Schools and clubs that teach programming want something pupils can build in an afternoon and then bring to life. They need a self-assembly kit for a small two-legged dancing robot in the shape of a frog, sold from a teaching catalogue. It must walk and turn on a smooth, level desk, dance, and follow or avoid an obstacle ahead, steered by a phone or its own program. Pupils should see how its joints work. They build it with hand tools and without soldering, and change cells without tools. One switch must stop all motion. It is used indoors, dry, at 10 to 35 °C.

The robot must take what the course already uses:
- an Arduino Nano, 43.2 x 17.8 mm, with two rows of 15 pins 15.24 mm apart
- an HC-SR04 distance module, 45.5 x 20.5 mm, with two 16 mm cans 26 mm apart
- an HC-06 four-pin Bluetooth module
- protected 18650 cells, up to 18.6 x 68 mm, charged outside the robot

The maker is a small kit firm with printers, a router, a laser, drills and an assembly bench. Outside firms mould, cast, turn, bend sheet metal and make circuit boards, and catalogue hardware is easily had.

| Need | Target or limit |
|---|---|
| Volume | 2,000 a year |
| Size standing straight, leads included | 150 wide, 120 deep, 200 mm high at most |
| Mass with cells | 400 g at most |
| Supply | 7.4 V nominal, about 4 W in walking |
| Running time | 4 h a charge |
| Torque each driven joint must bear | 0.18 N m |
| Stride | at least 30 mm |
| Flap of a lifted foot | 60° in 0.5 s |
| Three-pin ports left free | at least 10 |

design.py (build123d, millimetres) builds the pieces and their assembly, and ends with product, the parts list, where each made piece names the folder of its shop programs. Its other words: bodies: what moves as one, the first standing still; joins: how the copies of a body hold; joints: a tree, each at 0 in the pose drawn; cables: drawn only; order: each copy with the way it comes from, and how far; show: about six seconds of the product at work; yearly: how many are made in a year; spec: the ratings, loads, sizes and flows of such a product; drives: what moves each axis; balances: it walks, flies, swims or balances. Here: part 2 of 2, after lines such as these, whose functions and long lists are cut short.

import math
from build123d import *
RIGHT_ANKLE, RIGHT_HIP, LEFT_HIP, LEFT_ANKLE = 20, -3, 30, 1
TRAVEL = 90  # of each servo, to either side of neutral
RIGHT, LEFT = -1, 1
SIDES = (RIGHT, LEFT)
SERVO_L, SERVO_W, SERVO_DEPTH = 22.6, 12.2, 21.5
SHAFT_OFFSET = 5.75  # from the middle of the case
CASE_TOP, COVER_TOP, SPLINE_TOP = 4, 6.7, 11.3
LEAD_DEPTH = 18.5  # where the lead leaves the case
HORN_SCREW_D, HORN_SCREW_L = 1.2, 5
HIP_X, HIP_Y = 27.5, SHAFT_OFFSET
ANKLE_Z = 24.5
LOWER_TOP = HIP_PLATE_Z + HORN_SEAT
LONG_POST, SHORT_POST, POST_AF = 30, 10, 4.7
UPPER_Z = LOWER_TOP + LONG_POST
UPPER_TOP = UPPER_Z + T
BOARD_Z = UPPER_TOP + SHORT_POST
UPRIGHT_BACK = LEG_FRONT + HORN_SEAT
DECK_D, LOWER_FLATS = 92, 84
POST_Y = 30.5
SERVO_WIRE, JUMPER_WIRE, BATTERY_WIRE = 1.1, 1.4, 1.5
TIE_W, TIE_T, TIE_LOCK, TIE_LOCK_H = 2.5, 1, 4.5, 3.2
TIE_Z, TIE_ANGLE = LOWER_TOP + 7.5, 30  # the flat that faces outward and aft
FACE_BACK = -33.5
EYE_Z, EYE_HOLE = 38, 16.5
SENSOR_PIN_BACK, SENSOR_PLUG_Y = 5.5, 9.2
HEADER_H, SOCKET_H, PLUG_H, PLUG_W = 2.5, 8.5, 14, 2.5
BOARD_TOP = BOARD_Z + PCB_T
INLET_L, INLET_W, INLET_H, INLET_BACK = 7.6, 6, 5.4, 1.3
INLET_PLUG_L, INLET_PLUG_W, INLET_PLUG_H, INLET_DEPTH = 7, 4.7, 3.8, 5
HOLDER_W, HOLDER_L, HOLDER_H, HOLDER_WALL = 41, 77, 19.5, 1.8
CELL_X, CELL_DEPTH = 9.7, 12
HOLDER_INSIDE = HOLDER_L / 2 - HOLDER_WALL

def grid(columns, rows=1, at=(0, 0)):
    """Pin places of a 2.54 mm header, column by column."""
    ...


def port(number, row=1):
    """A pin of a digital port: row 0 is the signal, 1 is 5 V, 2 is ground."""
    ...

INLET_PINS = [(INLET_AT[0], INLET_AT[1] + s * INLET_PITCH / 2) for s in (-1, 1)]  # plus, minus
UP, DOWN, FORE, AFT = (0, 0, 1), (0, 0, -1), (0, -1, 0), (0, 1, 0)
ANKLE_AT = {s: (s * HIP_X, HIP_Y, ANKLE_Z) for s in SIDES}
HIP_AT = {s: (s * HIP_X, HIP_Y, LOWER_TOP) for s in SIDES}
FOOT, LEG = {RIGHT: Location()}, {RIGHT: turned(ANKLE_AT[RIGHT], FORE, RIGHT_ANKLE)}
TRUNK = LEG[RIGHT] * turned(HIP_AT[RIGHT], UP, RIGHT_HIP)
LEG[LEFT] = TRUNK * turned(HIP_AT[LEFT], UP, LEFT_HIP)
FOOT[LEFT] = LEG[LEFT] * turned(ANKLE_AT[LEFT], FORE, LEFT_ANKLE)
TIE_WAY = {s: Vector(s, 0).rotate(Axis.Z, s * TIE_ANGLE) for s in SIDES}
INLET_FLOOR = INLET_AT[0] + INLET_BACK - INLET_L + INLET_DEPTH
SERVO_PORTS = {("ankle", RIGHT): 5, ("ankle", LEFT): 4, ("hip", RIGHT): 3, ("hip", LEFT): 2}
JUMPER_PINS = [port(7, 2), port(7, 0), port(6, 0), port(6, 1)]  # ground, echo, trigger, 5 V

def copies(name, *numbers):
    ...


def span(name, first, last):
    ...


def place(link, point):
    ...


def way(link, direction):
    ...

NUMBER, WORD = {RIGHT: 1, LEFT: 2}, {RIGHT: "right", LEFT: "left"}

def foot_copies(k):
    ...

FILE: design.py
def leg_copies(k):
    pair = (2 * k + 3, 2 * k + 4)
    return [*(f"{name}-{k}" for name in ("Front leg plate", "Rear leg plate", "Hip plate", "Ankle horn", "Hip horn")),
            *copies("Servo output", k, k + 2), *copies("Spline screw", k, k + 2), *copies("Horn screw", 2 * k - 1, 2 * k), *span("Horn screw", 4 * k + 1, 4 * k + 4),
            *copies("Joint screw", *pair), *copies("Captive nut", *pair)]


TRUNK_COUNTS = {"Lower deck": 1, "Upper deck": 1, "Face plate": 1, "Long standoff": 4, "Short standoff": 4, "Standoff screw": 16, "Countersunk screw": 3,
                "Holder nut": 2, "Insulating disc": 2, "Cell holder": 1, "Minus contact": 2, "Plus contact": 2, "Cell": 2, "Sensor board": 1, "Transducer": 2,
                "Transducer grille": 2, "Sensor crystal": 1, "Sensor screw": 4, "Sensor nut": 4, "Expansion board": 1, "Nano socket": 2,
                "Module socket": 2, "Digital header": 1, "Signal strip": 1, "Supply strip": 1, "Ground strip": 1, "Battery socket": 1, "Battery plug": 1,
                "Low-voltage header": 1, "Power switch": 1, "Cell link": 1, "Nano": 1, "USB socket": 1, "Radio carrier": 1, "Radio board": 1, "Radio shield": 1,
                "Radio sleeve": 1, "Servo plug": 4, "Jumper plug": 8, "Cable tie": 2}
TRUNK_COPIES = [*(c for name, count in TRUNK_COUNTS.items() for c in span(name, 1, count)),
                *span("Servo case", 3, 4), *span("Servo screw", 5, 8), *span("Servo nut", 5, 8), "Captive nut-9"]

ACRYLIC = {"material": "acrylic", "finish": "#18b408 clear"}
SERVO = "MG90S micro servo, 4.8 to 6 V, 0.75 A stalled, 320:1 metal gears, 0.18 N m, 180 degrees, with potentiometer and driver"
SONAR = "HC-SR04 ultrasonic distance sensor module, 5 V 15 mA"
CONTROLLER = "Arduino Nano 3 controller module, ATmega328P, 5 V, with mini-B USB"
BLUETOOTH = "HC-06 Bluetooth serial module, 5 V 40 mA"
HOLDER = "battery holder for two 18650 cells in series, with contact springs and leads"


def tapped(d, pitch, start, end):
    return {"male": False, "d": d, "pitch": pitch, "from": [0, 0, start], "to": [0, 0, end]}


def threaded(d, pitch, length):
    return {"male": True, "d": d, "pitch": pitch, "from": [0, 0, 0], "to": [0, 0, -length]}


def screw(name):
    return {"bought": name, "finish": "nickel"}


def unit(name, material, finish, grams, **more):
    return {"bought": name, "material": material, "finish": finish, "grams": grams, **more}


# Metric screws are locked with solvent-free varnish, since the robot shakes and anaerobic thread lock crazes acrylic
# M3 screws on acrylic are tightened to 0.06 N m, about 100 N, a lock nut so much above its own drag; horn screws to 0.015 N m, about 50 N
PIECES = {
    "Sole": {"folder": "sole", **ACRYLIC},
    "Foot plate": {"folder": "foot_plate", **ACRYLIC},
    "Servo upright": {"folder": "servo_upright", **ACRYLIC},
    "Rear upright": {"folder": "rear_upright", **ACRYLIC},
    "Front leg plate": {"folder": "front_leg", **ACRYLIC},
    "Rear leg plate": {"folder": "rear_leg", **ACRYLIC},
    "Hip plate": {"folder": "hip_plate", **ACRYLIC},
    "Lower deck": {"folder": "lower_deck", **ACRYLIC},
    "Upper deck": {"folder": "upper_deck", **ACRYLIC},
    "Face plate": {"folder": "face_plate", **ACRYLIC},
    "Expansion board": {"folder": "expansion_board", "material": "FR4", "finish": "black plastic"},
    "Servo case": unit(SERVO, "PC", "#221e1e plastic", 12),
    "Servo output": unit(SERVO, "brass C360", "brass", 1, threads=[tapped(2, 0.4, SPLINE_TOP, SPLINE_TOP - 4.5)]),
    "Ankle horn": unit("one-armed servo horn, 20-tooth spline", "PA6", "#1c1c20 plastic", 0.3),
    "Hip horn": unit("cross servo horn, 20-tooth spline", "PA6", "white plastic", 0.5),
    "Spline screw": screw("ISO7045 M2x4"),
    "Horn screw": unit("thread-forming screw for plastics 1.2 x 5, low pan head, blunt end", "cold-heading steel C10C", "nickel", 0.06,
                       threads=[threaded(HORN_SCREW_D, -0.4, HORN_SCREW_L)]),
    "Servo screw": unit("cross-recessed pan head screw M2 x 10, JIS B 1111", "cold-heading steel C10C", "nickel", 0.3, threads=[threaded(2, 0.4, 10)]),
    "Servo nut": screw("ISO4032 M2"),
    "Joint screw": screw("ISO7380 M3x10"),
    "Captive nut": screw("ISO4032 M3"),
    "Pivot screw": screw("ISO7380 M3x12"),  # long enough to pass the lock nut's ring
    "Pivot washer": screw("ISO7089 M3"),
    "Pivot sleeve": unit("round brass spacer 5 x 3.2 x 4, unthreaded", "brass C360", "brass", 0.4),
    "Pivot nut": screw("ISO10511 M3"),
    "Long standoff": unit("hexagon brass standoff M3 x 30, female-female", "brass C360", "brass", 3.9, threads=[tapped(3, 0.5, 0, 6), tapped(3, 0.5, LONG_POST, LONG_POST - 6)]),
    "Short standoff": unit("hexagon brass standoff M3 x 10, female-female", "brass C360", "brass", 1.1, threads=[tapped(3, 0.5, 0, SHORT_POST)]),
    "Standoff screw": screw("ISO7380 M3x6"),
    "Countersunk screw": screw("ISO10642 M3x10"),
    "Holder nut": screw("ISO4032 M3"),
    "Insulating disc": unit("self-adhesive fish-paper disc, 7 x 0.5", "card", "#2f5a48 paint", 0.02),
    "Cell holder": unit(HOLDER, "PP", "#1d1f24 plastic", 11),
    "Minus contact": unit(HOLDER, "spring steel", "blackened steel", 0.3),
    "Plus contact": unit(HOLDER, "brass C260", "brass", 0.4),
    "Cell link": unit(HOLDER, "spring steel", "nickel", 0.04),
    "Cell": unit("protected 18650 lithium-ion cell, 3.7 V 2600 mAh", "steel DC01", "#b8322a plastic", 46),
    "Sensor board": unit(SONAR, "FR4", "#0c2c50 plastic", 4),
    "Transducer": unit(SONAR, "aluminium 6061-T6", "aluminium", 1.9),
    "Transducer grille": unit(SONAR, "PA6", "black plastic", 0.1),
    "Sensor crystal": unit(SONAR, "steel DC01", "nickel", 0.5),
    "Sensor screw": screw("ISO7045 M1.6x10"),
    "Sensor nut": screw("ISO4032 M1.6"),
    "Nano socket": unit("pin socket 1 x 15, 2.54 mm", "PBT-GF30", "black plastic", 1.1),
    "Module socket": unit("pin socket 1 x 4, 2.54 mm", "PBT-GF30", "#e8c020 plastic", 0.3),
    "Digital header": unit("pin header 3 x 12, 2.54 mm, 3 A a pin", "PBT-GF30", "black plastic", 2.2),
    "Signal strip": unit("pin header 1 x 8, 2.54 mm, blue", "PBT-GF30", "#2060b0 plastic", 0.5),
    "Supply strip": unit("pin header 1 x 8, 2.54 mm, red", "PBT-GF30", "#c0281e plastic", 0.5),
    "Ground strip": unit("pin header 1 x 8, 2.54 mm, black", "PBT-GF30", "black plastic", 0.5),
    "Low-voltage header": unit("pin header 2 x 3, 2.54 mm", "PBT-GF30", "white plastic", 0.4),
    "Power switch": unit("SS-12D10 slide switch, 3 A", "PBT-GF30", "black plastic", 1.3),
    "Battery socket": unit("JST S02B-PASK socket, 2 pins at 2.0 mm, 3 A", "PA6", "white plastic", 0.2),
    "Battery plug": unit("JST PAP-02V plug, 2 pins at 2.0 mm, 3 A", "PA6", "white plastic", 0.1),
    "Nano": unit(CONTROLLER, "FR4", "#1a1c20 plastic", 6),
    "USB socket": unit(CONTROLLER, "steel DC01", "nickel", 0.8),
    "Radio carrier": unit(BLUETOOTH, "FR4", "#1878b4 plastic", 2.4),
    "Radio board": unit(BLUETOOTH, "FR4", "#1f8a68 plastic", 0.7),
    "Radio shield": unit(BLUETOOTH, "nickel silver", "nickel", 0.4),
    "Radio sleeve": unit(BLUETOOTH, "PVC", "clear", 0.3),
    "Cable tie": unit("nylon cable tie 2.5 x 100", "PA6", "black plastic", 0.1),
    "Servo plug": unit("servo lead plug, 3 pins, 2.54 mm, 3 A", "PBT-GF30", "black plastic", 0.4),
    "Jumper plug": unit("jumper wire plug, 1 pin, 2.54 mm", "PBT-GF30", "black plastic", 0.15),
}


def hinge(name, on, moves, link, at, axis, angle):
    return {"name": name, "type": "hinge", "on": on, "moves": moves, "at": place(link, at), "axis": way(link, axis), "range": [-TRAVEL - angle, TRAVEL - angle]}


# ---- Leads. A route is a list of (link, point, the way across the wires), standing straight.
LINKS = {"trunk": TRUNK, **{f"{WORD[s]} leg": LEG[s] for s in SIDES}, **{f"{WORD[s]} foot": FOOT[s] for s in SIDES}}
ACROSS = (1, 0, 0)
COIL_X, COIL_R, TOP_TURN_R = HIP_X + 2, 7, 5  # spare lead lies in loose turns round the rear standoffs
COIL_LOW, COIL_HIGH = LOWER_TOP + 11, LOWER_TOP + 23
LOOPS = {RIGHT: [((-15, 17, 30), (1, 0, 1)), ((-19.5, 27, 43), (1, -1, 1)), ((-12, 42, 52), (1, -1, 0)), ((0, 46, 42), (0, -1, 0))],
         LEFT: [((-13, 18, 28), (1, 0, 1)), ((-12.5, 29, 42), (1, -1, 1)), ((-4, 39, 52), (1, -1, 0)), ((4, 45, 43.5), (1, -2, 0))]}  # of the ankle leads, from the leg's middle
PLUG_TOP = BOARD_TOP + HEADER_H + PLUG_H
SERVO_END = SERVO_L / 2 - SHAFT_OFFSET


def wire(d, colour, route, start, end):
    """One wire through (link, point) pairs; start and end are its ways at the two terminals. An upright run stays straight."""
    points = [Vector(place(LINKS[link], point)) for link, point in route]
    runs = [(b - a).normalized() for a, b in zip(points, points[1:])]
    upright = Vector(way(TRUNK, UP))
    ways = [upright if max(a.dot(upright), b.dot(upright)) > 0.999 else (a + b).normalized() for a, b in zip(runs, runs[1:])]
    ways = [way(LINKS[route[0][0]], start), *([round(v, 4) for v in w] for w in ways), way(LINKS[route[-1][0]], end)]
    return {"d": d, "finish": f"{colour} plastic", "through": [[link, list(p), w] for (link, _), p, w in zip(route, points, ways)]}


def servo_lead(route, start, number):
    """Signal, 5 V and ground side by side, from a servo to its port."""
    wires = []
    for row, colour in enumerate(("#f08018", "#d02818", "#4a2a1c")):
        beside = [(link, tuple(Vector(point) + Vector(across).normalized() * (row - 1) * SERVO_WIRE)) for link, point, across in route]
        wires.append(wire(SERVO_WIRE, colour, [*beside, ("trunk", (*port(number, row), PLUG_TOP))], start, DOWN))
    return wires


def coil(s, x, radius, quarters, low, high):
    """Points a quarter turn apart, up a rear standoff; quarter 0 is its outer side."""
    rise = (high - low) / (len(quarters) - 1)
    return [("trunk", (s * (x + radius * math.cos(q * math.pi / 2)), POST_Y + radius * math.sin(q * math.pi / 2), low + k * rise), UP) for k, q in enumerate(quarters)]


def climb(s, x, reach, number):
    """Round the rear edge of the upper deck at x, and in an arch of that reach into a port"""
    plug_x, plug_y = port(number)
    return [("trunk", (s * x, math.sqrt((DECK_D / 2 + 2.5) ** 2 - x ** 2), UPPER_TOP - 1), (2 * s, -1, 1)),
            ("trunk", ((s * x + plug_x) / 2, plug_y + 2 * reach - 12, BOARD_TOP + 1), (s, -2, 0)),
            ("trunk", (plug_x, plug_y + reach, PLUG_TOP - 1), (s, -3, 0)),
            ("trunk", (plug_x, plug_y + reach / 2 + 0.5, PLUG_TOP + 7.5), DOWN)]


def ankle_lead(s):
    """A free loop from the servo's inner end, round the rear leg plate, to the tie; then up the standoff, inside the hip lead's turns, and once round it.

    The loop is longer than the 100 that hip and ankle take together at the ends of their travel, so nothing slides on the standoff.
    """
    foot, leg, number = f"{WORD[s]} foot", f"{WORD[s]} leg", SERVO_PORTS["ankle", s]
    flat = Vector(s * HIP_X, POST_Y) + TIE_WAY[s] * (POST_AF + SERVO_WIRE) / 2
    along = tuple(TIE_WAY[s].rotate(Axis.Z, -s * 90))
    route = [(foot, (s * (HIP_X - SERVO_END), UPRIGHT_BACK + LEAD_DEPTH, ANKLE_Z), UP),
             *((leg, (s * (HIP_X + x), y, z), (s * across[0], *across[1:])) for (x, y, z), across in LOOPS[s]),
             ("trunk", (s * (HIP_X + 6.5), POST_Y + 9, LOWER_TOP - 2.5), along),
             *(("trunk", (flat.X, flat.Y, z), along) for z in (TIE_Z - TIE_W / 2, COIL_HIGH - 9)),
             ("trunk", (s * HIP_X, POST_Y + TOP_TURN_R, COIL_HIGH - 1.5), (s, 0, 1)),
             *coil(s, HIP_X, TOP_TURN_R, range(2, 5), COIL_HIGH + 2.5, COIL_HIGH + 4),
             ("trunk", (s * (HIP_X + 1.5), POST_Y + 8, COIL_HIGH + 4), (s, 0, 1)),
             *climb(s, 23, 21, number)]
    return servo_lead(route, (-s, 0, 0), number)


def hip_lead(s):
    """Three turns, which never move, take up what is spare of the servo's 250 mm lead."""
    z, number = LOWER_TOP + LEAD_DEPTH, SERVO_PORTS["hip", s]
    route = [("trunk", (s * HIP_X, HIP_Y + SERVO_END, z), (-s, 0, 0)),
             ("trunk", (s * (HIP_X + 5), 20, z - 4), (-s, 0, 1)),
             *coil(s, COIL_X, COIL_R, range(14), COIL_LOW, COIL_HIGH),
             ("trunk", (s * 20, 42, COIL_HIGH + 2), (s, 0, 1)),
             *climb(s, 15, 17, number)]
    return servo_lead(route, AFT, number)


def jumper(k, colour):
    """From the sensor's header, in an arch over the head, to ports 6 and 7."""
    x, y = grid(4)[k][0], FACE_BACK + SENSOR_PIN_BACK
    top, row = UPPER_TOP + EYE_Z + SENSOR_PLUG_Y + PLUG_H, 4 + (k - 1.5) * JUMPER_WIRE
    route = [(x, y, top), (row - 1, y + 15, top + 14), (row + 1.5, 8, top - 6), (*JUMPER_PINS[k], PLUG_TOP)]
    return wire(JUMPER_WIRE, colour, [("trunk", p) for p in route], UP, DOWN)


def battery_lead(k, colour):
    """From a contact at the holder's rear, along its right side and round the deck's edge, to the plug."""
    z, out = UPPER_Z - CELL_DEPTH, k * (BATTERY_WIRE + 0.1)
    rear = [((LEFT, RIGHT)[k] * CELL_X, HOLDER_INSIDE + (1.5, 0.6)[k], z), (-1 - 11 * k, 47.5, z - 6 - k), (-16.5 - k, 43 + k, z - 11 - 2 * out)]
    beside = -HOLDER_W / 2  # clear of the cell's way out
    side = [(beside, 29, z - 11 - out), (beside, 10, z - 9.5 - out), (beside, -4, z - 8.5 - out), (beside - 0.2, -14, z - 7 - out), (-28, -22, z - 1 - out),
            (-38.5 - out, -27.5, UPPER_Z), (-38.5 - out, -20.5 + out, BOARD_Z + 0.5 + out / 4)]
    plug = (INLET_FLOOR - INLET_PLUG_L, INLET_PINS[k][1], BOARD_TOP + INLET_H / 2)
    return wire(BATTERY_WIRE, colour, [("trunk", p) for p in [*rear, *side, plug]], AFT, ACROSS)


# ---- Order of assembly
# The upper works come first, with cells and servo plugs, so that the controller holds all four servos at their middle (a 1.5 ms pulse) while the horns go on.
# Each horn takes the tooth nearest to standing straight, its long arm being the index; the program's trims take out the 9 degrees at most that remain.
# The decks are closed last, so that the leads are tied and their spare turns dropped over open standoffs.
# A hip's horn is reached again by turning the hip a quarter each way and undoing the leg's two screws from above, beside the decks.
CELL_LANE = -5.5  # where a cell passes between the legs, with the left one turned out


def put(names, link, direction, travel):
    return {"put": names, "from": way(link, direction), "travel": travel}


def leg_steps(s):
    """Horns on their plates, the rear plate on its pivot, and the three plates into a U."""
    k, link = NUMBER[s], LEG[s]
    front, rear = 2 * k + 3, 2 * k + 4
    return [
        {"put": copies("Hip plate", k)},
        put(copies("Hip horn", k), link, DOWN, 10),
        put(span("Horn screw", 4 * k + 1, 4 * k + 4), link, UP, 10),
        {"group": f"{WORD[s]} shin", "steps": [
            {"put": copies("Front leg plate", k)},
            put(copies("Ankle horn", k), link, FORE, 10),
            put(copies("Horn screw", 2 * k - 1, 2 * k), link, AFT, 10)]},
        put([f"@{WORD[s]} shin"], link, DOWN, 15),
        {"group": f"{WORD[s]} heel", "steps": [
            {"put": copies("Rear upright", k)},
            put(copies("Pivot screw", k), link, FORE, 15),
            *(put(copies(name, k), link, AFT, 15) for name in ("Pivot washer", "Pivot sleeve", "Rear leg plate", "Pivot nut"))]},
        put([f"@{WORD[s]} heel"], link, DOWN, 15),
        put(copies("Captive nut", front), link, FORE, 10),
        put(copies("Captive nut", rear), link, AFT, 10),
        put(copies("Joint screw", front, rear), link, UP, 15),
    ]


def limb_steps(s):
    """The leg on its centred hip servo, then the centred ankle servo and the foot."""
    k, link, foot = NUMBER[s], LEG[s], FOOT[s]
    pair = (2 * k - 1, 2 * k)
    return [
        {"group": f"{WORD[s]} leg", "steps": leg_steps(s)},
        put([f"@{WORD[s]} leg"], link, DOWN, 20),
        put(copies("Spline screw", k + 2), link, DOWN, 50),
        {"group": f"{WORD[s]} ankle", "steps": [
            {"put": copies("Servo upright", k)},
            put([f"Servo case-{k}", f"Servo output-{k}"], foot, AFT, 20),
            put(copies("Servo screw", *pair), foot, FORE, 15),
            put(copies("Servo nut", *pair), foot, AFT, 25)]},
        {"put": [f"@{WORD[s]} ankle"], "path": [way(foot, (0, 3.5, 0)), way(foot, (0, 0, -40))]},
        put(copies("Spline screw", k), link, FORE, 10),
        put(copies("Captive nut", pair[0]), foot, FORE, 15),
        put(copies("Captive nut", pair[1]), foot, AFT, 15),
        put(copies("Foot plate", k), foot, DOWN, 15),
        put(copies("Joint screw", *pair), foot, DOWN, 15),
        put(copies("Sole", k), foot, DOWN, 10),
    ]


def cell_step(s):
    """Up into its bed, by the way on which it is changed later: between the legs and through the lower deck's opening."""
    moves = [(0, 0, -12), (-s * CELL_X + CELL_LANE, 0, -4), (0, 0, -19), (0, -100, 0)]
    return {"put": [f"Cell-{NUMBER[s]}"], "path": [way(TRUNK, move) for move in moves]}


SENSOR_COPIES = ["Sensor board-1", "Sensor crystal-1", *span("Transducer", 1, 2), *span("Transducer grille", 1, 2)]
HOLDER_COPIES = ["Cell holder-1", "Cell link-1", *span("Minus contact", 1, 2), *span("Plus contact", 1, 2)]
SOLDERED = [*span("Nano socket", 1, 2), *span("Module socket", 1, 2), "Digital header-1", "Signal strip-1", "Supply strip-1", "Ground strip-1",
            "Low-voltage header-1", "Power switch-1", "Battery socket-1"]
UPPER_STEPS = [
    {"put": ["Upper deck-1"]},
    put(span("Short standoff", 1, 4), TRUNK, UP, 10),
    put(span("Standoff screw", 5, 8), TRUNK, DOWN, 15),
    {"group": "head", "steps": [
        {"put": ["Face plate-1"]},
        put(SENSOR_COPIES, TRUNK, AFT, 20),
        put(span("Sensor screw", 1, 4), TRUNK, FORE, 15),
        put(span("Sensor nut", 1, 4), TRUNK, AFT, 12)]},
    put(["@head"], TRUNK, UP, 20),
    put(["Captive nut-9"], TRUNK, FORE, 15),
    put(["Countersunk screw-1"], TRUNK, DOWN, 15),
    put(HOLDER_COPIES, TRUNK, DOWN, 15),
    put(span("Countersunk screw", 2, 3), TRUNK, DOWN, 40),
    put(span("Holder nut", 1, 2), TRUNK, UP, 15),
    put(span("Insulating disc", 1, 2), TRUNK, DOWN, 40),
    {"group": "controller", "steps": [{"put": ["Expansion board-1"]}, *(put([c], TRUNK, UP, 15) for c in SOLDERED)]},
    {"put": ["@controller"], "path": [way(TRUNK, (0, 0, 2)), way(TRUNK, (0, 60, 0))]},
    put(span("Standoff screw", 9, 12), TRUNK, UP, 50),
    put(["Nano-1", "USB socket-1"], TRUNK, UP, 40),
    *(put([c], TRUNK, UP, 20) for c in span("Servo plug", 1, 4)),
    put(["Battery plug-1"], TRUNK, (-1, 0, 0), 15),
    *(cell_step(s) for s in (LEFT, RIGHT)),  # switched on, it now centres the servos
]
LOWER_STEPS = [
    {"put": ["Lower deck-1"]},
    *(put([f"Servo case-{k}", f"Servo output-{k}"], TRUNK, UP, 20) for k in (3, 4)),
    put(span("Servo screw", 5, 8), TRUNK, DOWN, 15),
    put(span("Servo nut", 5, 8), TRUNK, UP, 25),
    put(span("Long standoff", 1, 4), TRUNK, UP, 10),
    put(span("Standoff screw", 13, 16), TRUNK, DOWN, 15),
]
CLOSING_STEPS = [
    *({"put": [c], "in_place": "tied"} for c in span("Cable tie", 1, 2)),
    put(["@upper works"], TRUNK, UP, 30),
    put(span("Standoff screw", 1, 4), TRUNK, UP, 70),
    *(put([c], TRUNK, UP, 20) for c in span("Jumper plug", 1, 8)),
    put(["Radio carrier-1", "Radio board-1", "Radio shield-1", "Radio sleeve-1"], TRUNK, UP, 20),
]

# ---- Drives: an MG90S stalls at 0.18 N m. Lifting a foot asks 0.09 of the other ankle, and 0.11 at most before the foot tips.
STALL = 0.18
SERVO_OF = {"right ankle": 1, "left ankle": 2, "right hip": 3, "left hip": 4}


def dance(right_ankle, right_hip, left_hip, left_ankle, seconds):
    return {"move": {"right ankle": right_ankle - RIGHT_ANKLE, "right hip": right_hip - RIGHT_HIP, "left hip": left_hip - LEFT_HIP, "left ankle": left_ankle - LEFT_ANKLE}, "seconds": seconds}


def step_down(right_hip, left_hip):
    """The left foot lands on its outer toe, which lets the weight down, and pushes it back over the right foot."""
    ankles = [(16, -45), (8, -20), (0, 0), (8, -20), (16, -45)]
    return [{**dance(right, right_hip, left_hip, left, 0.3), "steady": True} for right, left in ankles]


product = {
    "name": "Acrylic frog biped dancing robot",
    "yearly": 2000,
    "pieces": PIECES,
    "bodies": {"right foot": foot_copies(1), "right leg": leg_copies(1), "trunk": TRUNK_COPIES, "left leg": leg_copies(2), "left foot": foot_copies(2)},
    "joins": [
        *[[f"Sole-{k}", f"Foot plate-{k}", "glue"] for k in (1, 2)],  # a clear adhesive film is taken
        *[[c, "Expansion board-1", "solder"] for c in SOLDERED],
        *[["Nano-1", c, "press"] for c in span("Nano socket", 1, 2)],
        ["Radio carrier-1", "Module socket-1", "press"],
        ["Battery plug-1", "Battery socket-1", "press"],
        *[[c, "Digital header-1", "press"] for c in [*span("Servo plug", 1, 4), *span("Jumper plug", 5, 8)]],
        *[[c, "Sensor board-1", "press"] for c in span("Jumper plug", 1, 4)],
        *[[f"Insulating disc-{k}", f"Countersunk screw-{k + 1}", "glue"] for k in (1, 2)],
        *[[c, "Cell holder-1", "snap"] for c in span("Cell", 1, 2)],  # behind the wings' lips; the contact springs clamp them lengthwise too
        *[[f"Cable tie-{k}", f"Long standoff-{2 * k}", "tie"] for k in (1, 2)],
    ],
    "joints": [
        hinge("right ankle", "right foot", "right leg", FOOT[RIGHT], ANKLE_AT[RIGHT], FORE, RIGHT_ANKLE),
        hinge("right hip", "right leg", "trunk", LEG[RIGHT], HIP_AT[RIGHT], UP, RIGHT_HIP),
        hinge("left hip", "trunk", "left leg", TRUNK, HIP_AT[LEFT], UP, LEFT_HIP),
        hinge("left ankle", "left leg", "left foot", LEG[LEFT], ANKLE_AT[LEFT], FORE, LEFT_ANKLE),
    ],
    "drives": [{"joint": joint, "by": [f"Servo case-{k}", f"Servo output-{k}"], "rated": STALL / 2, "peak": STALL, "speed": 500, "brake": False} for joint, k in SERVO_OF.items()],
    "balances": True,
    # Rails
    #   battery  two 18650 cells in series, 7.4 V (8.4 V full), 2.3 A with all servos stalled: 22 AWG lead, keyed 3 A plug,
    #            2.6 A resettable fuse, 3 A switch, and a transistor that blocks reversed cells; each cell has its own protection and is charged outside
    #   5 V      TPS5430 step-down converter on the expansion board, 3 A: four servos (0.2 A running, 0.75 A stalled), sensor (15 mA), radio (40 mA)
    #   Nano     from the switched battery rail through its own regulator, 20 mA; it gives the 3.3 V ports 50 mA
    # Each servo holds its motor, driver and potentiometer; its three-wire lead brings ground, 5 V and a 50 Hz pulse:
    #   left hip D2, right hip D3, left ankle D4, right ankle D5. Sensor: four jumpers, trigger D6, echo D7. Radio: serial socket, D0 and D1 crossed.
    # Servo and jumper plugs have no key; a servo plug that is turned round still has 5 V in the middle.
    # The power switch is the stop: it cuts all four drives. There are no brakes and no fan.
    "cables": [
        *(w for s in SIDES for w in ankle_lead(s) + hip_lead(s)),
        *(jumper(k, colour) for k, colour in enumerate(("#5a4036", "#e02828", "#f87030", "#f8c020"))),
        *(battery_lead(k, colour) for k, colour in enumerate(("#b01818", "black"))),
    ],
    "order": [{"group": "upper works", "steps": UPPER_STEPS}, *LOWER_STEPS, *limb_steps(RIGHT), *limb_steps(LEFT), *CLOSING_STEPS],
    "show": [
        dance(26, 0, 10, 48, 0.6),  # flaps the lifted foot
        dance(28, 0, 10, -44, 0.6),
        dance(25, -25, 25, -48, 0.7),  # swings the lifted side forward
        *step_down(-25, 25),
        dance(27, 25, -25, -56, 0.8),  # swings the lifted side back
        *step_down(25, -25),
        dance(24, 25, -25, -48, 0.3),
        dance(RIGHT_ANKLE, RIGHT_HIP, LEFT_HIP, LEFT_ANKLE, 0.8),
    ],
    "spec": {"grams": 350, "volts": 7.4, "watts": 4, "run_hours": 4, "loads": [{"joint": joint, "newton_metres": STALL} for joint in SERVO_OF]},
}
